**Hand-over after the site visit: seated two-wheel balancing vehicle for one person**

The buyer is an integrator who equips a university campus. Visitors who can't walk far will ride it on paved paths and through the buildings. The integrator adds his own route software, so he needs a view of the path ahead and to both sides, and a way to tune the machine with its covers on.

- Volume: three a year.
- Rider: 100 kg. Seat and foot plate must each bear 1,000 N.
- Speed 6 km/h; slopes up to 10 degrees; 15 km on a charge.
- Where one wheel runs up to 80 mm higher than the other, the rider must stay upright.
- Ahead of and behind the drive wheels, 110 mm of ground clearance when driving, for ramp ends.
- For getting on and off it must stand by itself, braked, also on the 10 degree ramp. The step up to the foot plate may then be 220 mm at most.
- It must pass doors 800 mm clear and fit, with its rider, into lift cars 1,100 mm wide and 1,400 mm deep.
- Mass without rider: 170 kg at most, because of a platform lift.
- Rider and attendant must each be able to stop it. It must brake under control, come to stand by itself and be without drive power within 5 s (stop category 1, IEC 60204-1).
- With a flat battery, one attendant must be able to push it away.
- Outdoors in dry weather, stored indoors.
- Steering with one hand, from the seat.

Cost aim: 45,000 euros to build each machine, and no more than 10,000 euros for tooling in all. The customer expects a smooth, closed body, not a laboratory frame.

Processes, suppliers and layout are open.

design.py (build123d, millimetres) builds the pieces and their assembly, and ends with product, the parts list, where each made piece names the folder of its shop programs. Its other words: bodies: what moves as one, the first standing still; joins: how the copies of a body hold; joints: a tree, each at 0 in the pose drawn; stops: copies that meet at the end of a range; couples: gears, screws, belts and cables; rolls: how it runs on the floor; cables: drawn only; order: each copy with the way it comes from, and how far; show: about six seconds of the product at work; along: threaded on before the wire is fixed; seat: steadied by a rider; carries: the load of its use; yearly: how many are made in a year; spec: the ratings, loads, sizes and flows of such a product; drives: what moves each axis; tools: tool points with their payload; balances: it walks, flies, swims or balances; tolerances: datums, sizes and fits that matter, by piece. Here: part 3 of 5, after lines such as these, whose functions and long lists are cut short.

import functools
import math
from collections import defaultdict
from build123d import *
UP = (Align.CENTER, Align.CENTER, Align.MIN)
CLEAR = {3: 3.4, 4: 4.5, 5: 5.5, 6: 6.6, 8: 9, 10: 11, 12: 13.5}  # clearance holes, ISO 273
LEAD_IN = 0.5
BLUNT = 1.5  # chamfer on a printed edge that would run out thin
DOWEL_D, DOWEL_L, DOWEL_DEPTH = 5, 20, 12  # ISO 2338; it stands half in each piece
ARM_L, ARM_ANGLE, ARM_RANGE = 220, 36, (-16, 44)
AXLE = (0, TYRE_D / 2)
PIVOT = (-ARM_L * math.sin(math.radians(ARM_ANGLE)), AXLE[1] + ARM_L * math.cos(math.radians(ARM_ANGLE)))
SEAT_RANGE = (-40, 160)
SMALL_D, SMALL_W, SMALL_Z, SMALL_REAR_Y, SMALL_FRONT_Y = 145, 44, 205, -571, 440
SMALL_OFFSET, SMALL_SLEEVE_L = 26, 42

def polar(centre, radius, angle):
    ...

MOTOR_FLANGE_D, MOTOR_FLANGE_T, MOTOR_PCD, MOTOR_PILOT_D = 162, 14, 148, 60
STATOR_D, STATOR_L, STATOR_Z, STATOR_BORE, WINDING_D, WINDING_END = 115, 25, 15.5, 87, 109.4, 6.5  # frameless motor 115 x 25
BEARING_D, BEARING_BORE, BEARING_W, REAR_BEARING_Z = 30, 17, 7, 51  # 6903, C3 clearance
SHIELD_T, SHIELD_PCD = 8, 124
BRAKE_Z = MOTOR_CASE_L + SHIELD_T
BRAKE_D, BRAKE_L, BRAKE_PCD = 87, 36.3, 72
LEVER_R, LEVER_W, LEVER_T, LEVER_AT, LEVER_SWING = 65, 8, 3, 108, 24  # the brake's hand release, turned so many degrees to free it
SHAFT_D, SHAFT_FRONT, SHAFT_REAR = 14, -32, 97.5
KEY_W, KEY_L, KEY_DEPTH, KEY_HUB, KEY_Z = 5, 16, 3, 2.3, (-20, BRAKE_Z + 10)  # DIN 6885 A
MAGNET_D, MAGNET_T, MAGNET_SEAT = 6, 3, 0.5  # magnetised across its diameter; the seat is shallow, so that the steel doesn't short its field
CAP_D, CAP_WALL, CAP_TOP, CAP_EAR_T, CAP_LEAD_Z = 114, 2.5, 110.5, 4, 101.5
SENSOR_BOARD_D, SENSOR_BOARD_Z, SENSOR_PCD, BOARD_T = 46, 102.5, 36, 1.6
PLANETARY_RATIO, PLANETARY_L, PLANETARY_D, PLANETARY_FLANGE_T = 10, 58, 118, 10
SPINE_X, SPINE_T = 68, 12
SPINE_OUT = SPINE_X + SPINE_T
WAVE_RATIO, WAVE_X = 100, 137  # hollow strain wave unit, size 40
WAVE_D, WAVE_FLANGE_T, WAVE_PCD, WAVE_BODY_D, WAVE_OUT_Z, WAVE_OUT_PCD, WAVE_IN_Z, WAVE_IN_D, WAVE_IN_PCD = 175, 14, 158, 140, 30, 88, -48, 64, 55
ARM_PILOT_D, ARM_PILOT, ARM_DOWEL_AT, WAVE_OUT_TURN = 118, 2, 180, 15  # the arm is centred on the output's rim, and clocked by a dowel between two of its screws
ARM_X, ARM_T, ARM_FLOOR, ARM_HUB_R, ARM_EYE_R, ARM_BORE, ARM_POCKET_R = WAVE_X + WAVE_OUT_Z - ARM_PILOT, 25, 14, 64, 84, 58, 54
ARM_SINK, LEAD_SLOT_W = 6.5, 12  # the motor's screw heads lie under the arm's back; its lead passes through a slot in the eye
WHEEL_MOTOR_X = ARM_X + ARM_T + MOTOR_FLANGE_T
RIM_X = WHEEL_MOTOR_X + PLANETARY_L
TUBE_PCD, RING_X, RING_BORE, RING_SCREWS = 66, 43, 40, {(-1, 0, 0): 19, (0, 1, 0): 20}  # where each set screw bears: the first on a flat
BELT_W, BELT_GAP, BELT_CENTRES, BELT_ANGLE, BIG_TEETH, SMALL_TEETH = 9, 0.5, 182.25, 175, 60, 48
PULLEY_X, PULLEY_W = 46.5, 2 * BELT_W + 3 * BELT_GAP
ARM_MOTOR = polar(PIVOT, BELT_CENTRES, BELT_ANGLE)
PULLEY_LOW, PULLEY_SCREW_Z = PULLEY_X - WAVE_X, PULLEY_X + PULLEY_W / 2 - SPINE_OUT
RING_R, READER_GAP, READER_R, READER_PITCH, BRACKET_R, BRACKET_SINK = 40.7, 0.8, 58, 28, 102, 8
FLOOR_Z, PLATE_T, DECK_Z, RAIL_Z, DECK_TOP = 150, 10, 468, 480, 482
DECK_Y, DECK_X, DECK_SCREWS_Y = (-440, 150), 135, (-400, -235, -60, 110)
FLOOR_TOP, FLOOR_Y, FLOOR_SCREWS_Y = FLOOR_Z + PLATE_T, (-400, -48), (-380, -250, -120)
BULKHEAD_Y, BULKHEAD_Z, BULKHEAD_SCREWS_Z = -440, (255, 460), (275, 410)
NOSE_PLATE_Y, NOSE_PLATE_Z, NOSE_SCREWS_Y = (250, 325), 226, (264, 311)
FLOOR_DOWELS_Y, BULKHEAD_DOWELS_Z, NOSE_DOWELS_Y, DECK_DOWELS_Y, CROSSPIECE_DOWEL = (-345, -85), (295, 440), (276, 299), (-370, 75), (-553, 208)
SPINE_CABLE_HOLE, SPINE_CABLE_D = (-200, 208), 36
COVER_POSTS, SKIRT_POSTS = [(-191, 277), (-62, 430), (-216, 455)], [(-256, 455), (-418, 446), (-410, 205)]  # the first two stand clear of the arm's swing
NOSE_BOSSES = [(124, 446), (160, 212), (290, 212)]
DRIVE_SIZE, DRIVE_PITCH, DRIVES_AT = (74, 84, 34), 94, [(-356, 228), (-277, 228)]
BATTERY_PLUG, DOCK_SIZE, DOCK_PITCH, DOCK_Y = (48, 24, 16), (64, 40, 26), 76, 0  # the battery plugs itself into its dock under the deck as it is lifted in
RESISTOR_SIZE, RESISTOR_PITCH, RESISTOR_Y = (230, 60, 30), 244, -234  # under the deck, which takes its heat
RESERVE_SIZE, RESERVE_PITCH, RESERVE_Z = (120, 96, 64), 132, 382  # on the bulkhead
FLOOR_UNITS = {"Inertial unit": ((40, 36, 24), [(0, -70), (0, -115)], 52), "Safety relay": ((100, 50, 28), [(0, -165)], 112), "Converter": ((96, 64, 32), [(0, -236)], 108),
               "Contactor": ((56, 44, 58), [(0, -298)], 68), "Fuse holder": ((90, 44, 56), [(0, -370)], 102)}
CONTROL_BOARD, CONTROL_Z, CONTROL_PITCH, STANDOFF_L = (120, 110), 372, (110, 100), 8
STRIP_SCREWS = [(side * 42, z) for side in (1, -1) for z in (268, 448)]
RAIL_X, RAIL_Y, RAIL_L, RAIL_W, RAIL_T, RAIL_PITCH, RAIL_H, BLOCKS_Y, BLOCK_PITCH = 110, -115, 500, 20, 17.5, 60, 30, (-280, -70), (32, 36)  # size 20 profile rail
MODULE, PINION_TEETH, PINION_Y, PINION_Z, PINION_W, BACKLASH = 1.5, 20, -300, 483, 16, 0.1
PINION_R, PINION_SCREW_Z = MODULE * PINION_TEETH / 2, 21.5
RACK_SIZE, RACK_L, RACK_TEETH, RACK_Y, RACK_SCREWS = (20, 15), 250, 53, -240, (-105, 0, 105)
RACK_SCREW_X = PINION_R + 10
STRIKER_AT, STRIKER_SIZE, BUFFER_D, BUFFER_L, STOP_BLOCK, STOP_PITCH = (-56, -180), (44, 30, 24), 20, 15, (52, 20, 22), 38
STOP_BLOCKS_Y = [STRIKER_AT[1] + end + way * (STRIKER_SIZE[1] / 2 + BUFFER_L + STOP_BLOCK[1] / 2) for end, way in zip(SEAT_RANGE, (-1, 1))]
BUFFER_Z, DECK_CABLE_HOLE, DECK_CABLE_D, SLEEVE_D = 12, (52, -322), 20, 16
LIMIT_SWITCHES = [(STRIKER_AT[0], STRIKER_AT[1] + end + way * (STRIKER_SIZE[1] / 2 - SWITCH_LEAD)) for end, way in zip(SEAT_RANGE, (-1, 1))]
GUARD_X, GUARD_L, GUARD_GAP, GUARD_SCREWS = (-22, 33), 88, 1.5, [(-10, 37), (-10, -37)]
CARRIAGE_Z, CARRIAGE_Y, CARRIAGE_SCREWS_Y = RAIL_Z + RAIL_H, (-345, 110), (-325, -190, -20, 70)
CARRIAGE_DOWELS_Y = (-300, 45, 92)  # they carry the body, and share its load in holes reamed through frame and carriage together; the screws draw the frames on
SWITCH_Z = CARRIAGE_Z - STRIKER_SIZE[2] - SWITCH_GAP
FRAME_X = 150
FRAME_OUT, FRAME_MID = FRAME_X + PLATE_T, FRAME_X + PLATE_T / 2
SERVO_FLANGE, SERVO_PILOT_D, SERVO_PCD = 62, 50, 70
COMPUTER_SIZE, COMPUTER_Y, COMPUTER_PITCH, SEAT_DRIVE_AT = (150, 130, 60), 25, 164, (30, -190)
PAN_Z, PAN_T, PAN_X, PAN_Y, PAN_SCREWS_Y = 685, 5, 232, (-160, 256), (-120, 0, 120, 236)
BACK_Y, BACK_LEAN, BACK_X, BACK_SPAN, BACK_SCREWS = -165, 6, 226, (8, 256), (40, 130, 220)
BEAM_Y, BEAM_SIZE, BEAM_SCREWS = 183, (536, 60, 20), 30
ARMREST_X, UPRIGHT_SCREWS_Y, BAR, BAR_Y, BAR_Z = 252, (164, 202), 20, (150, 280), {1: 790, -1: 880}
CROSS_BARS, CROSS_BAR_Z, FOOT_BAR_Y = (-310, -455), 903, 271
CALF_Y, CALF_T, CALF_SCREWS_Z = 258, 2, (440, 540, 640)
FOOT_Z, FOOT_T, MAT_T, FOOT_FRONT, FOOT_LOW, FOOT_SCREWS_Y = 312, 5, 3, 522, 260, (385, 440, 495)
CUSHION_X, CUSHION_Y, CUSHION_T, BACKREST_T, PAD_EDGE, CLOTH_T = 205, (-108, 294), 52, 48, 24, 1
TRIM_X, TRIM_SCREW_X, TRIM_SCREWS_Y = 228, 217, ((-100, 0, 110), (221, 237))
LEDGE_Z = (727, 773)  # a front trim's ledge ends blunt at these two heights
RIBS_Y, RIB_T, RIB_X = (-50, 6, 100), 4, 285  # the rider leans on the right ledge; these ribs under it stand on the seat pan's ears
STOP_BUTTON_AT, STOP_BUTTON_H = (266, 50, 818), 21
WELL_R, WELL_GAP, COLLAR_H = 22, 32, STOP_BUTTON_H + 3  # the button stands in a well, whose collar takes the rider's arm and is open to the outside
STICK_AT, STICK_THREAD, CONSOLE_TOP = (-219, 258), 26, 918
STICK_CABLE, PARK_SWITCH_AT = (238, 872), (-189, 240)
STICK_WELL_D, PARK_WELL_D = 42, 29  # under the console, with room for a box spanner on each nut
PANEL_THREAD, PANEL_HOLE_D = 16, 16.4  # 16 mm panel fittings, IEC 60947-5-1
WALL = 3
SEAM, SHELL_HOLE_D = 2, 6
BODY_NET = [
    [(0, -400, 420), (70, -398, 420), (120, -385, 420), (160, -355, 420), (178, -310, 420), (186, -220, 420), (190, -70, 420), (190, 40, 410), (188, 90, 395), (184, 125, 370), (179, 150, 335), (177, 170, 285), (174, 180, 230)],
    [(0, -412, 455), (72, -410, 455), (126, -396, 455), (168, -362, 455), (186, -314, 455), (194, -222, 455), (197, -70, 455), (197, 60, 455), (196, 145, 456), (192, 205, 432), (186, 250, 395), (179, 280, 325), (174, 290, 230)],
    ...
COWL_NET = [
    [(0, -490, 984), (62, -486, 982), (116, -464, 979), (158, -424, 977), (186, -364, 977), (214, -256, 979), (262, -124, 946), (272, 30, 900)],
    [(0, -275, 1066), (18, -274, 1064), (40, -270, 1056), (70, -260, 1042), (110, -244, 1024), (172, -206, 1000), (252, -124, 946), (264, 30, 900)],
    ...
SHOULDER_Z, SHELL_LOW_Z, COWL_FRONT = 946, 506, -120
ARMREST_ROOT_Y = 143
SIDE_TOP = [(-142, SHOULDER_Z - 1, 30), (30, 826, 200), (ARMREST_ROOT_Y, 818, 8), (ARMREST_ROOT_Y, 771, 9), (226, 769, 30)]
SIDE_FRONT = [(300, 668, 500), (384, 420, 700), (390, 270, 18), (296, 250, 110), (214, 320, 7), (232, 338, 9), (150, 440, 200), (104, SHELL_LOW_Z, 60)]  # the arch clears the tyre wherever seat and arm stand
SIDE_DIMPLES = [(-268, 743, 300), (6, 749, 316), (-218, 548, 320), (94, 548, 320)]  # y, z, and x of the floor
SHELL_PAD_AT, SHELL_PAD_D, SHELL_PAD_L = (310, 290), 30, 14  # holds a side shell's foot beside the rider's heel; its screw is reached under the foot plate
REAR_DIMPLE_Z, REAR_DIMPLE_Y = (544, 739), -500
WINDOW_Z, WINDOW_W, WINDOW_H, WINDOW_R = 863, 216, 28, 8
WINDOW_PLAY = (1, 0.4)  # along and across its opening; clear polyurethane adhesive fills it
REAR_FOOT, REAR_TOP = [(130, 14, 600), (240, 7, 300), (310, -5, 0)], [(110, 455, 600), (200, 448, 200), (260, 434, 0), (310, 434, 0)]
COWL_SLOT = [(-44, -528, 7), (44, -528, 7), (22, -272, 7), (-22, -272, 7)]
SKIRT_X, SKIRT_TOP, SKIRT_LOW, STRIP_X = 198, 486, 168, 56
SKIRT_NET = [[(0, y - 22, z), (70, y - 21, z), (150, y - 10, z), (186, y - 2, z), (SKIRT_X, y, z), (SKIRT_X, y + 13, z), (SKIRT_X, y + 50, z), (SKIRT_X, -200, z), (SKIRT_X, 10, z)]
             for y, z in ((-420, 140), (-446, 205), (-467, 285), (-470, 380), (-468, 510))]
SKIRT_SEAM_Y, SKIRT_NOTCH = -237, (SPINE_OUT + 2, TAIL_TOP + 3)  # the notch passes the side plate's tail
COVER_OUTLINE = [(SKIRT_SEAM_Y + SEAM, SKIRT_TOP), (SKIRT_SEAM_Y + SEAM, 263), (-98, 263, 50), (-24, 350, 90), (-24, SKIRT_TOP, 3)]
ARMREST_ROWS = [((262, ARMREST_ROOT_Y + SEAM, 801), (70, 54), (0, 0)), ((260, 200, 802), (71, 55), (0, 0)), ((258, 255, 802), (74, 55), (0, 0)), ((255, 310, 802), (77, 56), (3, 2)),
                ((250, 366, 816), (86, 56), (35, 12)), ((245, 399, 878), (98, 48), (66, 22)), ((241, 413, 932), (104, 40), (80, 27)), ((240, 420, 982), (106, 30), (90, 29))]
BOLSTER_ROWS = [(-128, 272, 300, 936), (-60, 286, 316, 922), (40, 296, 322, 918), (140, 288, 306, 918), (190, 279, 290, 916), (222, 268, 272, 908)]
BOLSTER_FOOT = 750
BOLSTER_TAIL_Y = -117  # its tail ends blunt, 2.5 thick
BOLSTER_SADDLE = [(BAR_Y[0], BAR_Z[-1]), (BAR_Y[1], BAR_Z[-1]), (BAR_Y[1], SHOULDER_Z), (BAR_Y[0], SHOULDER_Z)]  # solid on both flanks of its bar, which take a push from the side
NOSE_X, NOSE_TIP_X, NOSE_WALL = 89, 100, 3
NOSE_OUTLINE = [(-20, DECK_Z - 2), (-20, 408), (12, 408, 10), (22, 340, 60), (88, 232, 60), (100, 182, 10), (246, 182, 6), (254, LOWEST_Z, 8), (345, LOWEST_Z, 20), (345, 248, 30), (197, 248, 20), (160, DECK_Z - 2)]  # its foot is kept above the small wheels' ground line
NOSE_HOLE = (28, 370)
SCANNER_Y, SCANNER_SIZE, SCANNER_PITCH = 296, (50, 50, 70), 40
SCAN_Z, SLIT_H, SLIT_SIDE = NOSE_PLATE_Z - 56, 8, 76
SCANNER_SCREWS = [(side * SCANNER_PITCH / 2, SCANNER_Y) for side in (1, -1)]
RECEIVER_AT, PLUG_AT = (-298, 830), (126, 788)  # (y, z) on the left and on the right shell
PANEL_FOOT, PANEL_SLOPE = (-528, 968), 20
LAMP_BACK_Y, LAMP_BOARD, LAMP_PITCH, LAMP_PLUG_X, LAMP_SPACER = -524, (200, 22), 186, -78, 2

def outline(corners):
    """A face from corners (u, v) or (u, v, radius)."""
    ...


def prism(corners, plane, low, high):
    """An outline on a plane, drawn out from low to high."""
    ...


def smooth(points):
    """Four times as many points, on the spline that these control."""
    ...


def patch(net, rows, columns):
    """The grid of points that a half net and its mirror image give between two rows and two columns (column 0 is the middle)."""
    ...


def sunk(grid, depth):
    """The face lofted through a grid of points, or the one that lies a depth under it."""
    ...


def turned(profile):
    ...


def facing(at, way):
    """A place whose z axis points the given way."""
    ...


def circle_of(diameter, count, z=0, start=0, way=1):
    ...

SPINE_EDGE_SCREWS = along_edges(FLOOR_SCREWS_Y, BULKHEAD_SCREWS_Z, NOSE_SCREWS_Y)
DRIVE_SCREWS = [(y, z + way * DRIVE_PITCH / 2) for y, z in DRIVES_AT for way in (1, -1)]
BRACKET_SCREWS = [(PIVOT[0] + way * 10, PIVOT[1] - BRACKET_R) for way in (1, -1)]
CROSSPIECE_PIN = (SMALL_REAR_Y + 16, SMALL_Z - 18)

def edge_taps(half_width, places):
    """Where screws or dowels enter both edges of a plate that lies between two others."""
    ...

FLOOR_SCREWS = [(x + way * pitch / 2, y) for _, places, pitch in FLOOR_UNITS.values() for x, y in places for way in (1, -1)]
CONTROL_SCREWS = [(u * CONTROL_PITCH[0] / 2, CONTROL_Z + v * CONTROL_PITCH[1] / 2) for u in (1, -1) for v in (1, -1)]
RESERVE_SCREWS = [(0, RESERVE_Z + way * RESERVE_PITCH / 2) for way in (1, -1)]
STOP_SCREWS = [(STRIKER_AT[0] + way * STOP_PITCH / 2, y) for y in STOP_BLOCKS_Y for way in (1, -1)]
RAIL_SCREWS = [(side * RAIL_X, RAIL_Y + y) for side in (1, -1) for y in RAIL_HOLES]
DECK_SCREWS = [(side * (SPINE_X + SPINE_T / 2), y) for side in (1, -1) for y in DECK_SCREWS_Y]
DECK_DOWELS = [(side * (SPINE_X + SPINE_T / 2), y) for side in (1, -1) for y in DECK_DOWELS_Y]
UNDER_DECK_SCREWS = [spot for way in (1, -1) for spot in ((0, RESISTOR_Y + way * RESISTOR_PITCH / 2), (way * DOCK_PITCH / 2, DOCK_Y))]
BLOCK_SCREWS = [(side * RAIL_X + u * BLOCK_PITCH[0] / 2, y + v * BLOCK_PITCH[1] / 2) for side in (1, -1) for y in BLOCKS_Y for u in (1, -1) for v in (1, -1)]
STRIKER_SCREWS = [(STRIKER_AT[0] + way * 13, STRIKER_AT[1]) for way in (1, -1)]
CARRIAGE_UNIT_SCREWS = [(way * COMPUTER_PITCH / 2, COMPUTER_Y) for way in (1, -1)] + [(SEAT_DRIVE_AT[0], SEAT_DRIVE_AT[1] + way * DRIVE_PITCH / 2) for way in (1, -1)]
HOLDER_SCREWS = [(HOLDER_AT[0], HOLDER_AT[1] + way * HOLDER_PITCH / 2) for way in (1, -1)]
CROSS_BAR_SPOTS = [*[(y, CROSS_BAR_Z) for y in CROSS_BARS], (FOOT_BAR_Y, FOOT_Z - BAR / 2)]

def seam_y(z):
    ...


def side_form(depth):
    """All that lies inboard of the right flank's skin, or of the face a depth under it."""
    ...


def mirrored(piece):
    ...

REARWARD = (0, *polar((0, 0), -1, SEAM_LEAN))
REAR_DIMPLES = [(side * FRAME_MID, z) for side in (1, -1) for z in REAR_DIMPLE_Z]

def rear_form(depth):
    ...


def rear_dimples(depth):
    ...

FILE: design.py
REAR_SEAM = Plane((0, seam_y(SHELL_LOW_Z) - SEAM / 2, SHELL_LOW_Z), x_dir=(1, 0, 0), z_dir=REARWARD)
REAR_OUTLINE = [*[(-x, v, r) for x, v, r in REAR_FOOT[::-1]], *REAR_FOOT, *REAR_TOP[::-1], *[(-x, v, r) for x, v, r in REAR_TOP]]
LAMP = Plane((0, LAMP_BACK_Y, WINDOW_Z), x_dir=(1, 0, 0), z_dir=REARWARD)
WINDOW_AT, *REAR_HOLES = [tuple(REAR_SEAM.to_local_coords(Vector(p)))[:2] for p in (LAMP.origin, *[(x, REAR_DIMPLE_Y + WALL / 2, z) for x, z in REAR_DIMPLES])]


@functools.cache
def make_rear_shell():
    """Lies on its seam."""
    with BuildPart() as shell:
        add(prism(REAR_OUTLINE, Plane.XY, 0, 250))
        add(REAR_SEAM.to_local_coords(rear_form(0).cut(*rear_dimples(0))), mode=Mode.INTERSECT)
        add(REAR_SEAM.to_local_coords(rear_form(WALL).cut(*rear_dimples(WALL))), mode=Mode.SUBTRACT)
        with BuildSketch():
            with Locations(WINDOW_AT):
                RectangleRounded(WINDOW_W, WINDOW_H, WINDOW_R)
            with Locations(*REAR_HOLES):
                Circle(SHELL_HOLE_D / 2)
        extrude(amount=250, mode=Mode.SUBTRACT)
    return shell.part


@functools.cache
def cowl_form(depth):
    return Solid.extrude(sunk(patch([row[:8] for row in BODY_NET[7:]] + COWL_NET, (2, 8), (-7, 7)), depth), (0, 0, -250 - depth))


@functools.cache
def make_cowl():
    with BuildPart() as cowl:
        with Locations((0, COWL_FRONT, SHOULDER_Z + 1)):
            Box(700, 500, 200, align=(Align.CENTER, Align.MAX, Align.MIN))
        add(cowl_form(0), mode=Mode.INTERSECT)
        add(cowl_form(WALL), mode=Mode.SUBTRACT)
        add(prism(COWL_SLOT, Plane.XY, SHOULDER_Z, 1100), mode=Mode.SUBTRACT)
    return cowl.part


PANEL = Plane((0, *PANEL_FOOT), x_dir=(1, 0, 0), z_dir=(0, -math.sin(math.radians(PANEL_SLOPE)), math.cos(math.radians(PANEL_SLOPE))))
PANEL_FITTINGS, PANEL_T = {"Charge socket": (-20, 30), "Key switch": (20, 30)}, 8
LOUVRES, LOUVRE_FIRST, LOUVRE_PITCH, LOUVRE_H = 13, 93, 14, 4
PANEL_LAP = [(-53, -518, 4), (53, -518, 4), (34, -296, 4), (-34, -296, 4)]


@functools.cache
def make_switch_panel():
    """Fills the cowl's slot, and stands on the cross bars."""
    foot, ribs = CROSS_BAR_Z + BAR / 2, [LOUVRE_FIRST + k * LOUVRE_PITCH for k in range(LOUVRES)]
    with BuildPart() as panel:
        with BuildSketch(Plane.XY.offset(foot)):
            add(outline(COWL_SLOT))
            offset(amount=-0.1)
        extrude(amount=200)
        add(prism(PANEL_LAP, Plane.XY, foot, 1100) & cowl_form(WALL + 0.1))  # the cowl is bonded onto this lap
        split(bisect_by=PANEL.offset(-PANEL_T), keep=Keep.TOP)
        with Locations(*[(0, y, foot) for y in CROSS_BARS]):
            Cylinder(9, 200, align=UP)
        split(bisect_by=PANEL, keep=Keep.BOTTOM)
        with BuildSketch(PANEL):
            for s in ribs:
                with Locations((0, s)):
                    RectangleRounded(86 - s / 6, 5, 2)
        extrude(amount=LOUVRE_H)  # ribs between the vents
        with Locations(*[(0, y, 1100) for y in CROSS_BARS]):
            CounterBoreHole(CLEAR[5] / 2, 5.5, 1100 - foot - 6)
        with BuildSketch(PANEL):
            with Locations(*PANEL_FITTINGS.values()):
                Circle(PANEL_HOLE_D / 2)
            with Locations(*[(0, s + LOUVRE_PITCH / 2) for s in ribs[:9] + ribs[11:12]]):
                SlotOverall(32, 5)  # the warm air leaves here
        extrude(amount=-PANEL_T, mode=Mode.SUBTRACT)
    return panel.part


@functools.cache
def make_rear_window():
    with BuildPart() as lens:
        with BuildSketch():
            RectangleRounded(WINDOW_W - WINDOW_PLAY[0], WINDOW_H - WINDOW_PLAY[1], WINDOW_R)
        extrude(amount=60)
        add(LAMP.offset(1).to_local_coords(rear_form(0)), mode=Mode.INTERSECT)
        with Locations(*[facing((side * LAMP_PITCH / 2, 0, 0), (0, 0, -1)) for side in (1, -1)]):
            Hole(1.15, 7)
    return lens.part


@functools.cache
def skirt_form(depth):
    return Solid.extrude(sunk(patch(SKIRT_NET, (0, 4), (0.25, 8)), depth), (-250 - depth, 0, 0))


SKIRT_OUTLINE = [(-520, SKIRT_TOP), (SKIRT_SEAM_Y, SKIRT_TOP), (SKIRT_SEAM_Y, SKIRT_LOW), (-520, SKIRT_LOW)]


@functools.cache
def make_right_skirt():
    with BuildPart() as skirt:
        add(prism(SKIRT_OUTLINE, Plane.YZ, STRIP_X + SEAM / 4, SKIRT_X + 10))
        add(skirt_form(0), mode=Mode.INTERSECT)
        add(skirt_form(WALL), mode=Mode.SUBTRACT)
        with Locations((SKIRT_NOTCH[0], DECK_Y[0], SKIRT_NOTCH[1])):
            Box(50, 100, 50, align=(Align.MAX, Align.CENTER, Align.MAX), mode=Mode.SUBTRACT)
        with Locations(*[facing((SKIRT_X, y, z), (1, 0, 0)) for y, z in SKIRT_POSTS]):
            Hole(SHELL_HOLE_D / 2, 10)
    return skirt.part


@functools.cache
def make_left_skirt():
    return mirrored(make_right_skirt())


@functools.cache
def make_side_cover():
    """The flat front part of the lower cover; x is forward and y up, and both sides take the same."""
    with BuildPart() as cover:
        with BuildSketch():
            add(outline(COVER_OUTLINE))
        extrude(amount=WALL)
        with Locations(*COVER_POSTS):
            Hole(SHELL_HOLE_D / 2)
    return cover.part


@functools.cache
def make_skirt_strip():
    outer, inner = (Solid.extrude(sunk(patch(SKIRT_NET, (0, 4), (-1.5, 1.5)), depth), (0, 120 + depth, 0)) for depth in (0, WALL))
    places = [facing((x, BULKHEAD_Y + 2, z), (0, -1, 0)) for x, z in STRIP_SCREWS]
    with BuildPart() as strip:
        with Locations((0, -470, SKIRT_LOW)):
            Box(2 * STRIP_X - SEAM / 2, 100, SKIRT_TOP - SKIRT_LOW, align=UP)
        add(inner, mode=Mode.SUBTRACT)
        with Locations(*places):
            Cylinder(7, 70, align=UP)
        add(outer, mode=Mode.INTERSECT)
        with Locations(*[at * Pos(0, 0, 70) for at in places]):
            CounterBoreHole(CLEAR[4] / 2, 4.2, 66)
    return strip.part


@functools.cache
def make_nose_cover():
    """Two cheeks outside the side plates, joined by the front wall and the scanner's hood."""
    w, top = NOSE_WALL, DECK_Z - 2
    plan = lambda inset: [(side * (x - inset), y) for side, order in ((1, 1), (-1, -1)) for x, y in [(NOSE_X, -30 - inset), (NOSE_X, 205), (NOSE_TIP_X, 250), (NOSE_TIP_X, 360 + inset)][::order]]
    room = [(-40, top + 5), (-40, 120), (345 - w, 120), (345 - w, 248 - w, 30 - w), (197 - w + 0.5, 248 - w, 20 + w), (160 - w - 0.9, top + 5)]
    with BuildPart() as cover:
        add(prism(NOSE_OUTLINE, Plane.YZ, -NOSE_TIP_X, NOSE_TIP_X))
        add(prism(plan(0), Plane.XY, 100, 500), mode=Mode.INTERSECT)
        add(prism(room, Plane.YZ, -NOSE_TIP_X, NOSE_TIP_X) & prism(plan(w), Plane.XY, 100, 500), mode=Mode.SUBTRACT)
        for side in (1, -1):
            for y, z in NOSE_BOSSES:
                outside = NOSE_TIP_X if y > 250 else NOSE_X
                with Locations(facing((side * outside, y, z), (side, 0, 0))):
                    Cylinder(7, outside - SPINE_OUT, align=(Align.CENTER, Align.CENTER, Align.MAX))
                    CounterBoreHole(CLEAR[4] / 2, 4.2, outside - SPINE_OUT - 4, 30)
            with Locations((side * 74, 340, 152)):
                Box(30, 40, 46, mode=Mode.SUBTRACT)
            with Locations(facing((side * NOSE_X, *NOSE_HOLE), (side, 0, 0))):
                Hole(SHELL_HOLE_D / 2, w + 1)
        with Locations((0, 340, SCAN_Z)):
            Box(96, 40, SLIT_H, mode=Mode.SUBTRACT)  # the scanner looks ahead between the front wheels
        with Locations((0, SCANNER_Y, SCAN_Z)):
            Box(2 * NOSE_TIP_X + 2, SLIT_SIDE, SLIT_H, mode=Mode.SUBTRACT)  # and to both sides behind them
    return cover.part


def under_edge(drop):
    """Side view of all that lies this far under the side shell's top edge."""
    corners = [(-190, SHOULDER_Z - 1), *SIDE_TOP, SIDE_FRONT[0][:2], (SIDE_FRONT[0][0], 600), (-190, 600)]
    return outline(corners) if not drop else Face(outline(corners).outer_wire().offset_2d(-drop))


@functools.cache
def trim():
    """The wall and ledge between the seat and the right shell."""
    low = PAN_Z + PAN_T
    with BuildPart() as wall:
        add(Solid.extrude(Plane.YZ.offset(TRIM_X) * under_edge(0), (110, 0, 0)))
        add(Solid.extrude(Plane.YZ.offset(TRIM_X + WALL) * Pos(-WALL, 0) * under_edge(WALL), (110, 0, 0)), mode=Mode.SUBTRACT)
        add(prism([(-186, low), (252, low), (252, 1000), (-186, 1000)], Plane.YZ, 200, 350), mode=Mode.INTERSECT)
        add(Pos(-0.6, 0, 0) * side_form(WALL), mode=Mode.INTERSECT)
        add(prism([(-150, low), (244, low), (244, low + WALL), (-150, low + WALL)], Plane.YZ, CUSHION_X + 3, TRIM_X))
        with Locations(*[(TRIM_SCREW_X, y, low) for row in TRIM_SCREWS_Y for y in row]):
            Hole(CLEAR[4] / 2, WALL + 1)
    return wall.part


def collar_gap():
    x, y, z = STOP_BUTTON_AT
    gap = prism([(y - WELL_GAP / 2, z), (y + WELL_GAP / 2, z), (y + WELL_GAP / 2, z + 40), (y - WELL_GAP / 2, z + 40)], Plane.YZ, x, x + 2 * WELL_R)
    return gap - Solid.extrude(Plane.YZ.offset(TRIM_X) * under_edge(-0.5), (110, 0, 0))


def ledge_ribs():
    with BuildPart() as ribs:
        with Locations(*[(TRIM_X, y, PAN_Z + PAN_T) for y in RIBS_Y]):
            Box(RIB_X - TRIM_X, RIB_T, SHOULDER_Z - PAN_Z, align=(Align.MIN, Align.CENTER, Align.MIN))
        add(Solid.extrude(Plane.YZ.offset(TRIM_X) * under_edge(WALL / 2), (110, 0, 0)), mode=Mode.INTERSECT)
    return ribs.part


def rear_trim(button):
    y, z, floor = SIDE_DIMPLES[1]
    with BuildPart() as wall:
        add(trim())
        split(bisect_by=Plane.XZ.offset(-ARMREST_ROOT_Y - 0.3), keep=Keep.TOP)
        with Locations(facing((floor - WALL, y, z), (1, 0, 0))):
            add(turned([(0, 0), (6, 0), (6, -12), (14, TRIM_X + WALL - floor + 2), (0, TRIM_X + WALL - floor + 2)]))  # carries the shell's upper front screw
            Hole(3, 12)
        if button:
            with Locations(STOP_BUTTON_AT):
                add(turned([(0, -WALL), (WELL_R + WALL, -WALL), (WELL_R + WALL, COLLAR_H, 1), (0, COLLAR_H)]))
                Cylinder(WELL_R, COLLAR_H + 1, align=UP, mode=Mode.SUBTRACT)
                Hole(PANEL_HOLE_D / 2, WALL + 1)
            add(collar_gap(), mode=Mode.SUBTRACT)
            add(ledge_ribs())
    return wall.part


@functools.cache
def make_right_rear_trim():
    return rear_trim(True)


@functools.cache
def make_left_rear_trim():
    return mirrored(rear_trim(False))


@functools.cache
def make_right_front_trim():
    with BuildPart() as wall:
        add(trim())
        split(bisect_by=Plane.XZ.offset(-ARMREST_ROOT_Y - 0.6), keep=Keep.BOTTOM)
        split(bisect_by=Plane.XY.offset(LEDGE_Z[1]), keep=Keep.BOTTOM)
        with Locations((TRIM_X + WALL, BEAM_Y, LEDGE_Z[0])):
            Box(100, 200, 20, align=(Align.MIN, Align.CENTER, Align.MAX), mode=Mode.SUBTRACT)
        flank = wall.faces().filter_by(GeomType.BSPLINE)[0]
        chamfer(flank.edges().sort_by(SortBy.LENGTH)[-2:].sort_by(Axis.Z)[0], BLUNT)  # under the ledge, along the shell
        with Locations((ARMREST_X, BEAM_Y, 770)):
            Box(BAR + 1, BEAM_SIZE[1] + 1, 40, mode=Mode.SUBTRACT)  # the armrest's upright
        with Locations((STICK_CABLE[0], BEAM_Y, 770)):
            Hole(4, 20)  # the stick's cable
    return wall.part


@functools.cache
def make_left_front_trim():
    return mirrored(make_right_front_trim())


def armrest_loft():
    rings = []
    for centre, size, way in list(zip(*[smooth([Vector(row[k]) for row in ARMREST_ROWS]) for k in range(3)]))[::2]:
        corners = [(u * size.X / 2, v * size.Y / 2, 13) for u, v in ((1, 1), (-1, 1), (-1, -1), (1, -1))]
        rings.append(Pos(centre) * Rot(0, 0, -way.Y) * Rot(90 + way.X, 0, 0) * outline(corners).outer_wire())
    return Solid.make_loft(rings)


@functools.cache
def make_right_armrest():
    with BuildPart() as rest:
        add(armrest_loft())
        fillet(rest.faces().sort_by(Axis.Z)[-1].edges(), 5)
        with Locations((ARMREST_X, sum(BAR_Y) / 2, BAR_Z[1] + BAR - 30)):
            Box(BAR + 0.4, BAR_Y[1] - BAR_Y[0] + 0.6, 60, mode=Mode.SUBTRACT)  # it is bonded over its bar
    return rest.part


def bolster_loft(inset):
    rings = []
    for k, (y, top_x, foot_x, top) in enumerate(BOLSTER_ROWS):
        y += inset * ((k == 0) * -1 - (k == len(BOLSTER_ROWS) - 1))
        high = BAR_Z[-1] + BAR if inset else top
        corners = [(TRIM_X + inset, BOLSTER_FOOT - inset), (foot_x - inset, BOLSTER_FOOT - inset), (top_x - inset, high, 2 if inset else 18), (TRIM_X + inset, high, 2 if inset else 12)]
        rings.append(Plane.XZ.offset(-y) * outline(corners).outer_wire())
    return Solid.make_loft(rings)


@functools.cache
def make_left_armrest():
    with BuildPart() as rest:
        add(bolster_loft(0))
        add(bolster_loft(WALL) - prism(BOLSTER_SADDLE, Plane.YZ, 200, 350), mode=Mode.SUBTRACT)
        add(Solid.extrude(Plane.YZ.offset(200) * under_edge(-1), (150, 0, 0)), mode=Mode.SUBTRACT)
        split(bisect_by=Plane.XZ.offset(-BOLSTER_TAIL_Y), keep=Keep.BOTTOM)
        with Locations((ARMREST_X, BAR_Y[1] - 70, BAR_Z[-1] + BAR / 2 - 0.2)):
            Box(BAR + 0.4, 140, BAR + 0.4, mode=Mode.SUBTRACT)  # it is bonded over its bar
        mouth = [(ARMREST_X + side * (BAR / 2 + flare), BAR_Z[-1] + 2 * LEAD_IN - flare) for side, flare in ((-1, 0), (-1, 3 * LEAD_IN), (1, 3 * LEAD_IN), (1, 0))]
        add(prism(mouth, Plane.XZ, -BAR_Y[1], -BAR_Y[0]), mode=Mode.SUBTRACT)  # lead-in
        with Locations(facing((STICK_CABLE[0], BOLSTER_ROWS[-1][0], STICK_CABLE[1]), (0, 1, 0))):
            Hole(4, 10)  # the stick's cable
        mirror(about=Plane.YZ, mode=Mode.REPLACE)
    return rest.part


CONSOLE_X, CONSOLE_Y, CONSOLE_LOW = (-268, -172), (BOLSTER_ROWS[-1][0] + 1, BAR_Y[1] + 8), 864
DISPLAY_AT, DISPLAY_LEAD = (CONSOLE_X[1] + 48, 270, CONSOLE_LOW + 32), (CONSOLE_X[1], 264, CONSOLE_LOW + 41)


@functools.cache
def make_console():
    with BuildPart() as case:
        with Locations((sum(CONSOLE_X) / 2, sum(CONSOLE_Y) / 2, CONSOLE_LOW)):
            Box(CONSOLE_X[1] - CONSOLE_X[0], CONSOLE_Y[1] - CONSOLE_Y[0], CONSOLE_TOP - CONSOLE_LOW, align=UP)
        fillet(case.edges(), 6)
        with BuildSketch(Plane.YZ.offset(CONSOLE_X[1])):
            with Locations((DISPLAY_AT[1], DISPLAY_AT[2] + 30)):
                RectangleRounded(28, 52, 4)
        extrude(amount=-8)  # the display is bonded to this cheek, and leaves the room over the thigh free
        with Locations((-ARMREST_X, sum(BAR_Y) / 2, BAR_Z[-1] + BAR / 2)):
            Box(BAR + 0.3, BAR_Y[1] - BAR_Y[0], BAR + 0.3, mode=Mode.SUBTRACT)
        with Locations((*STICK_AT, CONSOLE_TOP)):
            Hole(STICK_THREAD / 2 + 0.25, 4)
        with Locations((*STICK_AT, CONSOLE_LOW)):
            Cylinder(STICK_WELL_D / 2, CONSOLE_TOP - CONSOLE_LOW - 4, align=UP, mode=Mode.SUBTRACT)
        with Locations(facing((-STICK_CABLE[0], CONSOLE_Y[0], STICK_CABLE[1]), (0, -1, 0))):
            Hole(4, STICK_AT[1] - CONSOLE_Y[0])  # the cables of stick and display
        with Locations(facing(DISPLAY_LEAD, (3, 0, 2))):
            Cylinder(3, 90, mode=Mode.SUBTRACT)  # the display's cable
        with Locations((*PARK_SWITCH_AT, CONSOLE_TOP)):
            Hole(PANEL_HOLE_D / 2, 4)  # park or travel, beside the stick
        with Locations((*PARK_SWITCH_AT, CONSOLE_LOW)):
            Cylinder(PARK_WELL_D / 2, CONSOLE_TOP - CONSOLE_LOW - 4, align=UP, mode=Mode.SUBTRACT)
        with BuildSketch(Plane.XY.offset(CONSOLE_LOW)):
            SlotCenterPoint((Vector(PARK_SWITCH_AT) + Vector(STICK_AT)) / 2, STICK_AT, 16)
        extrude(amount=CONSOLE_TOP - CONSOLE_LOW - 4, mode=Mode.SUBTRACT)  # its lead
    return case.part


@functools.cache
def make_receiver():
    """With its foam tape and whip aerial."""
    y, z = RECEIVER_AT
    with BuildPart() as box:
        with Locations(Location((292, y, z), (0, -12, -14))):
            Box(30, 46, 66)
        add(side_form(0), mode=Mode.SUBTRACT)
        with Locations(facing((293, y - 12, z + 30), (-0.22, -0.12, 1))):
            Cylinder(1.2, 330, align=UP)
        mirror(about=Plane.YZ, mode=Mode.REPLACE)
    return box.part


@functools.cache
def make_plug():
    with BuildPart() as box:
        with Locations((309, *PLUG_AT)):
            Box(16, 14, 34)
        add(side_form(0), mode=Mode.SUBTRACT)
    return box.part


# ---------------------------------------------------------------- where the copies stand, and the order in which they go in
PLACES, BODIES, JOINS, ORDER = defaultdict(list), defaultdict(list, chassis=[]), [], []
HERE, DOWN = Location(), (0, 0, -1)
SIDES = {1: "right", -1: "left"}
SCREW_KINDS = {"cap": ("Cap screw", "ISO4762 M"), "button": ("Button screw", "ISO7380 M"), "countersunk": ("Countersunk screw", "ISO10642 M"), "set": ("Set screw", "ISO4026 M"), "tapping": ("Tapping screw", "TAPPING ")}
SCREWS = {}


def across(side, x, spot, angle=0, way=1):
    """A place at (y, z) on one side: its z points outward (way 1) or inward, its x at the angle above forward."""
    return Location(Plane((side * x, *spot), x_dir=(0, *polar((0, 0), 1, angle)), z_dir=(side * way, 0, 0)))


def point(at, *local):
    return [round(v, 3) for v in (at * Pos(*local)).position]


def heading(at, local=(0, 0, 1)):
    return [round(v, 5) for v in (at * Pos(*local)).position - at.position]


def copies(piece, body, *places):
    names = [f"{piece}-{len(PLACES[piece]) + k + 1}" for k in range(len(places))]
    PLACES[piece] += places
    BODIES[body] += names
    return names


def put(steps, names, at=HERE, way=(0, 0, 1), travel=120):
    """One step of the order: the copies come along an axis of the place."""
    steps.append({"put": names, "from": heading(at, way), "travel": travel} if steps else {"put": names})
    return names


def fit(steps, piece, body, *places, way=(0, 0, 1), travel=120):
    return put(steps, copies(piece, body, *places), places[0], way, travel)[0]


def unit(steps, at, parts, way=(0, 0, 1), travel=120):
    """The parts of one bought unit, with the body of each."""
    return put(steps, [copies(piece, body, at)[0] for piece, body in parts.items()], at, way, travel)


def screw(steps, body, size, length, places, kind="cap"):
    """Those that go into metal take medium thread locker; those through ABS, which it would crack, come with a dry nylon patch instead."""
    title, standard = SCREW_KINDS[kind]
    name = f"{title} {size}x{length}" if kind == "tapping" else f"{title} M{size}x{length}"
    SCREWS[name] = {"bought": f"{standard}{size}x{length}", **({"finish": "stainless steel"} if kind == "button" else {})}
    fit(steps, name, body, *places, travel=length + 12)


def on(at, spots, z=0, way=1):
    return [at * facing((*spot, z), (0, 0, way)) for spot in spots]


def ring_on(at, *circle, **more):
    return [at * place for place in circle_of(*circle, **more)]


def group(name, steps):
    ORDER.append({"group": name, "steps": steps})
    return ["@" + name]


def join(kind, *pairs):
    JOINS.extend([first, second, kind] for first, second in pairs)

def dowels(steps, body, host, places, proud=DOWEL_L / 2):
    """Pressed into the host where the places stand on it, those that look the same way in one step."""
    for way in sorted({tuple(heading(at)) for at in places}):
        names = copies("Dowel", body, *[at * Pos(0, 0, proud - DOWEL_L) for at in places if tuple(heading(at)) == way])
        join("press", *[(name, host) for name in put(steps, names, way=way, travel=DOWEL_L + 5)])


def edge_dowels(steps, body, host, at, half_width, spots):
    dowels(steps, body, host, [at * place for place in edge_taps(half_width, spots)])


def motor(name, at, body):
    """Builds one of the four motors; gives its group, its stator and its rotor."""
    turning, steps = name + " rotor", []
    shaft = fit(steps, "Rotor shaft", turning, at)
    rotor = fit(steps, "Motor rotor", turning, at * Pos(0, 0, STATOR_Z))
    magnet = fit(steps, "Sensor magnet", turning, at * Pos(0, 0, SHAFT_REAR - MAGNET_SEAT))
    front, rear = (unit(steps, at * Pos(0, 0, z), {"Bearing outer ring": body, "Bearing inner ring": turning}, (0, 0, way)) for z, way in ((0, -1), (REAR_BEARING_Z, 1)))
    spindle, steps = group(turning, steps), []
    fit(steps, "Motor cap", body, at)
    fit(steps, "Encoder board", body, at * Pos(0, 0, SENSOR_BOARD_Z + BOARD_T) * Rot(180, 0, 0))
    screw(steps, body, 2.2, 6.5, ring_on(at, SENSOR_PCD, 2, SENSOR_BOARD_Z, 90, -1), "tapping")
    cover, steps = group(name + " cap", steps), []
    housing = fit(steps, "Motor housing", body, at)
    stator, windings, hall = unit(steps, at * Pos(0, 0, STATOR_Z), {"Stator stack": body, "Stator windings": body, "Hall board": body})
    put(steps, spindle, at)
    fit(steps, "Wave washer", body, at * Pos(0, 0, REAR_BEARING_Z + BEARING_W))
    fit(steps, "End shield", body, at)
    screw(steps, body, 4, 16, ring_on(at, SHIELD_PCD, 6, BRAKE_Z, 30))
    keys = copies("Key", turning, *[at * Pos(0, 0, z) for z in KEY_Z])
    put(steps, keys, at, (0, 1, 0), 20)
    brake, *_, lever = unit(steps, at * Pos(0, 0, BRAKE_Z), {"Brake body": body, "Brake plate": body, "Brake rotor": turning, "Brake lever": name + " release"})
    hinge(name + " release", body, at * Pos(0, 0, BRAKE_Z), axis=heading(at), range=[0, LEVER_SWING], holds_by=[brake, lever])
    screw(steps, body, 4, 45, ring_on(at, BRAKE_PCD, 3, BRAKE_Z + BRAKE_L, 90))
    put(steps, cover, at)
    screw(steps, body, 4, 10, ring_on(at, SHIELD_PCD, 3, BRAKE_Z + CAP_EAR_T, 60))
    join("glue", (rotor, shaft), (magnet, shaft), (stator, housing), (hall, windings), (front[0], housing))
    join("press", (front[1], shaft), (rear[1], shaft), *[(key, shaft) for key in keys])
    return group(name + " motor", steps), stator, rotor


JOINTS, COUPLES, DRIVES = [], [], []


def hinge(name, base, at, **more):
    JOINTS.append({"name": name, "type": "hinge", "on": base, "moves": name, "at": point(at, 0, 0, 0), "axis": [1, 0, 0], **more})


def arm_place(side, x=ARM_X, way=1):
    return across(side, x, PIVOT, ARM_ANGLE - 90, way)


def wheel_motor_place(side):
    return across(side, WHEEL_MOTOR_X, AXLE, ARM_ANGLE + 90, -1)


def arm_motor_place(side):
    return across(side, SPINE_OUT, ARM_MOTOR, BELT_ANGLE + 60)


def swing_arm(side):
    """An arm with its wheel drive."""
    arm, wheel, at, steps = f"{SIDES[side]} arm", f"{SIDES[side]} wheel", wheel_motor_place(side), []
    drive, *by = motor(wheel, at, arm)
    plate = fit(steps, "Swing arm", arm, arm_place(side))
    dowels(steps, arm, plate, ring_on(arm_place(side), WAVE_OUT_PCD, 1, ARM_PILOT, ARM_DOWEL_AT, -1), DOWEL_L - ARM_FLOOR + ARM_PILOT)
    put(steps, drive, at, DOWN, 150)
    screw(steps, arm, 6, 30, ring_on(at, MOTOR_PCD, 6, MOTOR_FLANGE_T + ARM_T - ARM_SINK, 30))
    gear = unit(steps, at, {"Wheel reducer housing": arm, "Wheel reducer input": wheel + " rotor", "Wheel reducer output": wheel}, DOWN)
    screw(steps, arm, 6, 20, ring_on(at, MOTOR_PCD, 6, -PLANETARY_FLANGE_T, way=-1))
    hinge(arm, "chassis", arm_place(side), range=list(ARM_RANGE))  # the controller keeps this range; the small wheels land before its upper end
    hinge(wheel, arm, across(side, RIM_X, AXLE))
    hinge(wheel + " rotor", arm, at)
    COUPLES.append({"follows": wheel + " rotor", "drive": wheel, "ratio": PLANETARY_RATIO, "between": gear[1:], "unit": True})
    DRIVES.append({"joint": wheel, "by": by, "rated": 41, "peak": 114, "speed": 540, "brake": True})
    return group(arm, steps)


def chassis_side(side):
    """A side plate with its arm, the arm's drive and two servo drives."""
    arm, steps = f"{SIDES[side]} arm", []
    wave, at, reader = across(side, WAVE_X, PIVOT), arm_motor_place(side), across(side, RING_X, PIVOT, -90, -1)
    outside, inside = lambda spots: [across(side, SPINE_OUT, spot) for spot in spots], lambda spots: [across(side, SPINE_X, spot, way=-1) for spot in spots]
    limb, (drive, *by) = swing_arm(side), motor(arm, at, "chassis")
    plate = fit(steps, "Side plate", "chassis", Location(Plane.YZ.offset(SPINE_X if side > 0 else -SPINE_OUT)))
    join("snap", (fit(steps, "Grommet", "chassis", across(side, SPINE_X, SPINE_CABLE_HOLE)), plate))
    dowels(steps, "chassis", plate, on(HERE, [spot for spot in DECK_DOWELS if spot[0] * side > 0], DECK_Z))
    fit(steps, "Pivot housing", "chassis", *outside([PIVOT]))
    output, hollow = copies("Arm reducer output", arm, arm_place(side, WAVE_X) * Rot(0, 0, WAVE_OUT_TURN)) + copies("Arm reducer input", arm + " input", wave)
    put(steps, [*copies("Arm reducer housing", "chassis", wave), output, hollow], wave)
    screw(steps, "chassis", 6, 80, ring_on(wave, WAVE_PCD, 12, WAVE_FLANGE_T))
    large = fit(steps, "Arm pulley", arm + " input", wave, way=DOWN)
    screw(steps, arm + " input", 4, 10, ring_on(wave, WAVE_IN_PCD, 6, WAVE_IN_Z - 6, way=-1))
    put(steps, drive, at)
    screw(steps, "chassis", 6, 20, ring_on(at, MOTOR_PCD, 6, -SPINE_T, way=-1))
    small = fit(steps, "Motor pulley", arm + " rotor", at, way=DOWN)
    screw(steps, arm + " rotor", 4, 10, [at * facing((0, -SHAFT_D / 2 - 10 + 0.01, PULLEY_SCREW_Z), (0, -1, 0))], "set")
    belts = copies("Belt", "chassis", *[across(side, PULLEY_X + BELT_GAP + k * (BELT_W + BELT_GAP), PIVOT, BELT_ANGLE) for k in (1, 0)])
    steps += [{"put": [belt], "in_place": "wound"} for belt in belts]  # endless: laid over the small pulley and slid onto the large one, with the motor pushed in along its slots
    fit(steps, "Servo drive", "chassis", *[across(side, SPINE_OUT, spot, 90) for spot in DRIVES_AT])
    screw(steps, "chassis", 4, 10, [across(side, SPINE_OUT + 3, spot) for spot in DRIVE_SCREWS])
    put(steps, copies("Skirt post", "chassis", *outside(COVER_POSTS + SKIRT_POSTS)), wave)
    screw(steps, "chassis", 5, 20, inside(COVER_POSTS + SKIRT_POSTS))
    put(steps, limb, wave, travel=150)
    screw(steps, arm, 6, 20, ring_on(arm_place(side), WAVE_OUT_PCD, 12, ARM_FLOOR, WAVE_OUT_TURN))
    fit(steps, "Cable tube", arm, arm_place(side), travel=220)
    screw(steps, arm, 3, 12, ring_on(arm_place(side), TUBE_PCD, 3, ARM_FLOOR + 3, 60))
    fit(steps, "Reader bracket", "chassis", across(side, SPINE_X, PIVOT, -90, -1))
    screw(steps, "chassis", 4, 25, [across(side, RING_X + BRACKET_SINK, spot, way=-1) for spot in BRACKET_SCREWS])
    put(steps, copies("Encoder ring", arm, arm_place(side, RING_X, -1)) + copies("Encoder reader", "chassis", reader), reader)
    screw(steps, "chassis", 3, 16, on(reader, [(READER_R, way * READER_PITCH / 2) for way in (1, -1)], 10))
    for way, tip in RING_SCREWS.items():
        screw(steps, arm, 4, 8, [arm_place(side, RING_X, -1) * facing(Vector(way) * (tip + 8 - 0.01) + (0, 0, 14), way)], "set")
    hinge(arm + " input", "chassis", wave)
    hinge(arm + " rotor", "chassis", at)
    COUPLES.append({"follows": arm + " input", "drive": arm, "ratio": -WAVE_RATIO, "between": [hollow, output], "unit": True})
    COUPLES.extend({"follows": arm + " rotor", "drive": arm + " input", "between": [small, large], "belt": belt} for belt in belts)
    DRIVES.append({"joint": arm, "by": by, "rated": 265, "peak": 560, "speed": 60, "brake": True})
    return group(f"{SIDES[side]} side", steps)


def small_wheel(steps, name, base, at, length):
    unit(steps, at, {"Small wheel tread": name, "Small wheel hub": name, "Small wheel sleeve": base})
    screw(steps, base, 12, length, [at * Pos(0, 0, SMALL_SLEEVE_L)])
    hinge(name, base, at * Pos(0, 0, SMALL_OFFSET))


BULKHEAD = Location(Plane.XZ.offset(-BULKHEAD_Y - PLATE_T - 2))


def chassis():
    sides, steps = {side: chassis_side(side) for side in SIDES}, []
    edge_dowels(steps, "chassis", fit(steps, "Floor plate", "chassis", Pos(0, 0, FLOOR_Z)), Pos(0, 0, FLOOR_Z), SPINE_X, FLOOR_DOWELS_Y)
    for name, (_, spots, _) in FLOOR_UNITS.items():
        fit(steps, name, "chassis", *on(HERE, spots, FLOOR_TOP))
    screw(steps, "chassis", 4, 12, on(HERE, FLOOR_SCREWS, FLOOR_TOP + 3))
    floor, steps = group("floor", steps), []
    edge_dowels(steps, "chassis", fit(steps, "Bulkhead", "chassis", BULKHEAD), BULKHEAD, SPINE_X, BULKHEAD_DOWELS_Z)
    fit(steps, "Energy reserve", "chassis", BULKHEAD * Pos(0, RESERVE_Z) * Rot(180, 0, 90))
    screw(steps, "chassis", 4, 12, on(BULKHEAD, RESERVE_SCREWS, -3, -1))
    fit(steps, "Standoff", "chassis", *on(BULKHEAD, CONTROL_SCREWS, PLATE_T))
    fit(steps, "Control board", "chassis", BULKHEAD * Pos(0, CONTROL_Z, PLATE_T + STANDOFF_L))
    screw(steps, "chassis", 3, 6, on(BULKHEAD, CONTROL_SCREWS, PLATE_T + STANDOFF_L + BOARD_T))
    bulkhead, steps = group("bulkhead", steps), []
    edge_dowels(steps, "chassis", fit(steps, "Scanner plate", "chassis", Pos(0, 0, NOSE_PLATE_Z)), Pos(0, 0, NOSE_PLATE_Z), SPINE_X, NOSE_DOWELS_Y)
    fit(steps, "Laser scanner", "chassis", Pos(0, SCANNER_Y, NOSE_PLATE_Z), way=DOWN)
    screw(steps, "chassis", 3, 16, on(HERE, SCANNER_SCREWS, NOSE_PLATE_Z + PLATE_T))
    scanner, steps = group("scanner", steps), []
    bar = fit(steps, "Rear crosspiece", "chassis", Location(Plane.XZ.offset(-SMALL_REAR_Y)) * Pos(0, SMALL_Z))
    dowels(steps, "chassis", bar, [across(side, SPINE_X, CROSSPIECE_DOWEL) for side in SIDES])
    crosspiece = group("crosspiece", steps)
    ORDER.append({"put": floor})
    put(ORDER, sides[1], way=(1, 0, 0), travel=150)
    put(ORDER, bulkhead + scanner + crosspiece, way=(-1, 0, 0), travel=200)
    for side in SIDES:
        if side < 0:
            put(ORDER, sides[side], way=(side, 0, 0), travel=150)
        screw(ORDER, "chassis", 5, 20, [across(side, SPINE_OUT, spot) for spot in (*SPINE_EDGE_SCREWS, CROSSPIECE_PIN)])
        small_wheel(ORDER, f"rear {SIDES[side]} wheel", "chassis", across(side, SPINE_OUT, (SMALL_REAR_Y, SMALL_Z)), 80)
    fit(ORDER, "Nose cover", "chassis", HERE, way=(0, 1, 0), travel=400)
    for side in SIDES:
        screw(ORDER, "chassis", 4, 12, [across(side, SPINE_OUT + 4, spot) for spot in NOSE_BOSSES])
    steps = []
    deck = fit(steps, "Deck", "chassis", Pos(0, 0, DECK_Z))
    join("snap", (fit(steps, "Deck grommet", "chassis", Pos(*DECK_CABLE_HOLE, DECK_Z)), deck))
    fit(steps, "Limit switch", "chassis", *on(HERE, LIMIT_SWITCHES, SWITCH_Z), way=DOWN, travel=30)
    fit(steps, "Switch nut", "chassis", *on(HERE, LIMIT_SWITCHES, DECK_Z - 4), way=DOWN, travel=30)
    fit(steps, "Brake resistor", "chassis", Pos(0, RESISTOR_Y, DECK_Z) * Rot(180, 0, 90))
    fit(steps, "Battery dock", "chassis", Pos(0, DOCK_Y, DECK_Z) * Rot(180, 0, 0))
    screw(steps, "chassis", 4, 12, on(HERE, UNDER_DECK_SCREWS, DECK_Z - 3, -1))
    put(ORDER, group("deck", steps))
    screw(ORDER, "chassis", 6, 20, on(HERE, DECK_SCREWS, DECK_TOP - 7))
    fit(ORDER, "Rail", "chassis", *[Pos(side * RAIL_X, RAIL_Y, RAIL_Z) for side in SIDES])
    screw(ORDER, "chassis", 5, 20, on(HERE, RAIL_SCREWS, RAIL_Z + RAIL_T - 8.5))
    fit(ORDER, "Rail block", "seat", *[Pos(side * RAIL_X, y, RAIL_Z) for side in SIDES for y in BLOCKS_Y], way=(0, 1, 0), travel=500)
    fit(ORDER, "Rack", "chassis", Pos(PINION_R, RACK_Y, DECK_TOP))
    screw(ORDER, "chassis", 5, 20, on(HERE, [(RACK_SCREW_X, RACK_Y + y) for y in RACK_SCREWS], DECK_TOP + RACK_SIZE[1] - 5.5))
    for k, at in enumerate(STOP_PLACES):
        steps = []
        fit(steps, "Stop block", "chassis", at)
        fit(steps, "Buffer", "chassis", at * facing((0, STOP_BLOCK[1] / 2, BUFFER_Z), (0, 1, 0)))
        put(ORDER, group(f"end stop {k + 1}", steps))
    screw(ORDER, "chassis", 5, 25, on(HERE, STOP_SCREWS, DECK_TOP + STOP_BLOCK[2] - 8))


STOP_PLACES = [Pos(STRIKER_AT[0], y, DECK_TOP) * Rot(0, 0, turn) for y, turn in zip(STOP_BLOCKS_Y, (0, 180))]
CARRIAGE_TOP, PAN_TOP = CARRIAGE_Z + PLATE_T, PAN_Z + PAN_T
BACK = Location(Plane((0, BACK_Y, PAN_Z), x_dir=(-1, 0, 0), z_dir=(0, *polar((0, 0), 1, BACK_LEAN))))


def carriage():
    pitch, steps, servo = math.pi * MODULE, [], Pos(0, PINION_Y, CARRIAGE_TOP)
    in_mesh = Rot(0, 0, math.degrees(((RACK_Y - PINION_Y + pitch / 2) % pitch - pitch / 2) / PINION_R))
    pinion = Pos(0, PINION_Y, PINION_Z) * in_mesh
    edge_dowels(steps, "seat", fit(steps, "Carriage", "seat", Pos(0, 0, CARRIAGE_Z)), Pos(0, 0, CARRIAGE_Z), FRAME_X, CARRIAGE_DOWELS_Y)
    by = put(steps, copies("Seat servo", "seat", servo) + copies("Seat servo shaft", "pinion", servo * in_mesh))
    screw(steps, "seat", 5, 16, ring_on(servo, SERVO_PCD, 4, 8, 45))
    join("press", (fit(steps, "Key", "pinion", pinion * Pos(0, 0, 10), way=(0, 1, 0), travel=20), by[1]))
    fit(steps, "Pinion", "pinion", pinion, way=DOWN)
    screw(steps, "pinion", 4, 6, [pinion * facing((0, -SHAFT_D / 2 - 6 + 0.01, PINION_SCREW_Z), (0, -1, 0))], "set")
    guard = Pos(0, PINION_Y, CARRIAGE_Z)
    fit(steps, "Pinion guard", "seat", guard, way=DOWN)
    screw(steps, "seat", 4, 12, on(guard, GUARD_SCREWS, -5, -1))
    fit(steps, "Striker", "seat", Pos(*STRIKER_AT, CARRIAGE_Z - STRIKER_SIZE[2]), way=DOWN)
    screw(steps, "seat", 6, 20, on(HERE, STRIKER_SCREWS, CARRIAGE_TOP))
    fit(steps, "Servo drive", "seat", Pos(*SEAT_DRIVE_AT, CARRIAGE_TOP) * Rot(0, 0, 90))
    fit(steps, "Computer", "seat", Pos(0, COMPUTER_Y, CARRIAGE_TOP))
    screw(steps, "seat", 4, 12, on(HERE, CARRIAGE_UNIT_SCREWS, CARRIAGE_TOP + 3))
    fit(steps, "Cable holder", "seat", Pos(0, 0, CARRIAGE_TOP))
    screw(steps, "seat", 4, 12, on(HERE, HOLDER_SCREWS, CARRIAGE_TOP + 5))
    put(ORDER, group("carriage", steps))
    screw(ORDER, "seat", 5, 16, on(HERE, BLOCK_SCREWS, CARRIAGE_TOP))
    JOINTS.append({"name": "seat", "type": "slide", "on": "chassis", "moves": "seat", "at": [0, sum(BLOCKS_Y) / 2, CARRIAGE_Z], "axis": [0, 1, 0], "range": list(SEAT_RANGE)})
    hinge("pinion", "seat", pinion, axis=[0, 0, 1])
    COUPLES.append({"follows": "pinion", "drive": "seat", "ratio": -math.degrees(1 / PINION_R), "between": ["Pinion-1", "Rack-1"]})
    DRIVES.append({"joint": "seat", "by": by, "rated": 380, "peak": 1100, "speed": 200, "brake": True})


SHELL_PADS = {}


def seat_frames():
    for side in SIDES:
        steps, posts = [], [SIDE_DIMPLES[k][:2] for k in (0, 2, 3)]
        fit(steps, "Seat frame", "seat", Location(Plane.YZ.offset(FRAME_X if side > 0 else -FRAME_OUT)))
        fit(steps, "Upper shell post", "seat", across(side, FRAME_OUT, posts[0]))
        fit(steps, "Lower shell post", "seat", *[across(side, FRAME_OUT, spot) for spot in posts[1:]])
        SHELL_PADS[side] = fit(steps, "Shell pad", "seat", across(side, FRAME_OUT, SHELL_PAD_AT))
        screw(steps, "seat", 5, 20, [across(side, FRAME_X, spot, way=-1) for spot in (*posts, SHELL_PAD_AT)])
        small_wheel(steps, f"front {SIDES[side]} wheel", "seat", across(side, FRAME_OUT, (SMALL_FRONT_Y, SMALL_Z)), 70)
        fit(steps, "Axle nut", "seat", across(side, FRAME_X, (SMALL_FRONT_Y, SMALL_Z), way=-1))
        put(ORDER, group(f"{SIDES[side]} seat frame", steps), way=(side, 0, 0), travel=200)
        screw(ORDER, "seat", 5, 20, [across(side, FRAME_OUT, (y, CARRIAGE_Z + PLATE_T / 2)) for y in CARRIAGE_SCREWS_Y])
    fit(ORDER, "Cross bar", "seat", *[Pos(0, *spot) for spot in CROSS_BAR_SPOTS])
    for side in SIDES:
        screw(ORDER, "seat", 6, 20, [across(side, FRAME_OUT, spot) for spot in CROSS_BAR_SPOTS])
    steps, beam_z = [], PAN_Z - BEAM_SIZE[2]
    fit(steps, "Armrest beam", "seat", Pos(0, BEAM_Y, beam_z))
    for side in SIDES:
        fit(steps, f"{SIDES[side].title()} armrest upright", "seat", Pos(side * ARMREST_X, BEAM_Y, PAN_Z))
    screw(steps, "seat", 8, 35, on(HERE, [(side * ARMREST_X, y) for side in SIDES for y in UPRIGHT_SCREWS_Y], beam_z, -1))
    put(ORDER, group("armrest beam", steps))
    screw(ORDER, "seat", 5, 25, on(HERE, [(side * FRAME_MID, BEAM_Y + way * BEAM_SCREWS / 2) for side in SIDES for way in (1, -1)], PAN_Z - 6))
    plate = fit(ORDER, "Foot plate", "seat", Pos(0, 0, FOOT_Z))
    screw(ORDER, "seat", 4, 12, on(HERE, [(side * FRAME_MID, y) for side in SIDES for y in FOOT_SCREWS_Y], FOOT_Z + FOOT_T), "button")
    screw(ORDER, "seat", 5, 16, [Pos(0, FOOT_BAR_Y, FOOT_Z + FOOT_T)], "button")
    join("glue", (fit(ORDER, "Foot mat", "seat", Pos(0, 0, FOOT_Z + FOOT_T)), plate))
    calf = Location(Plane.XZ.offset(-CALF_Y - CALF_T))
    put(ORDER, copies("Calf panel", "seat", calf), way=(0, 1, 1), travel=250)
    screw(ORDER, "seat", 4, 12, on(calf, [(side * FRAME_MID, z) for side in SIDES for z in CALF_SCREWS_Z], way=-1), "button")


def panel_fitting(steps, piece, at, wall):
    fit(steps, piece, "seat", at, travel=40)
    fit(steps, "Panel nut", "seat", at * Pos(0, 0, -wall - 4), way=DOWN, travel=30)
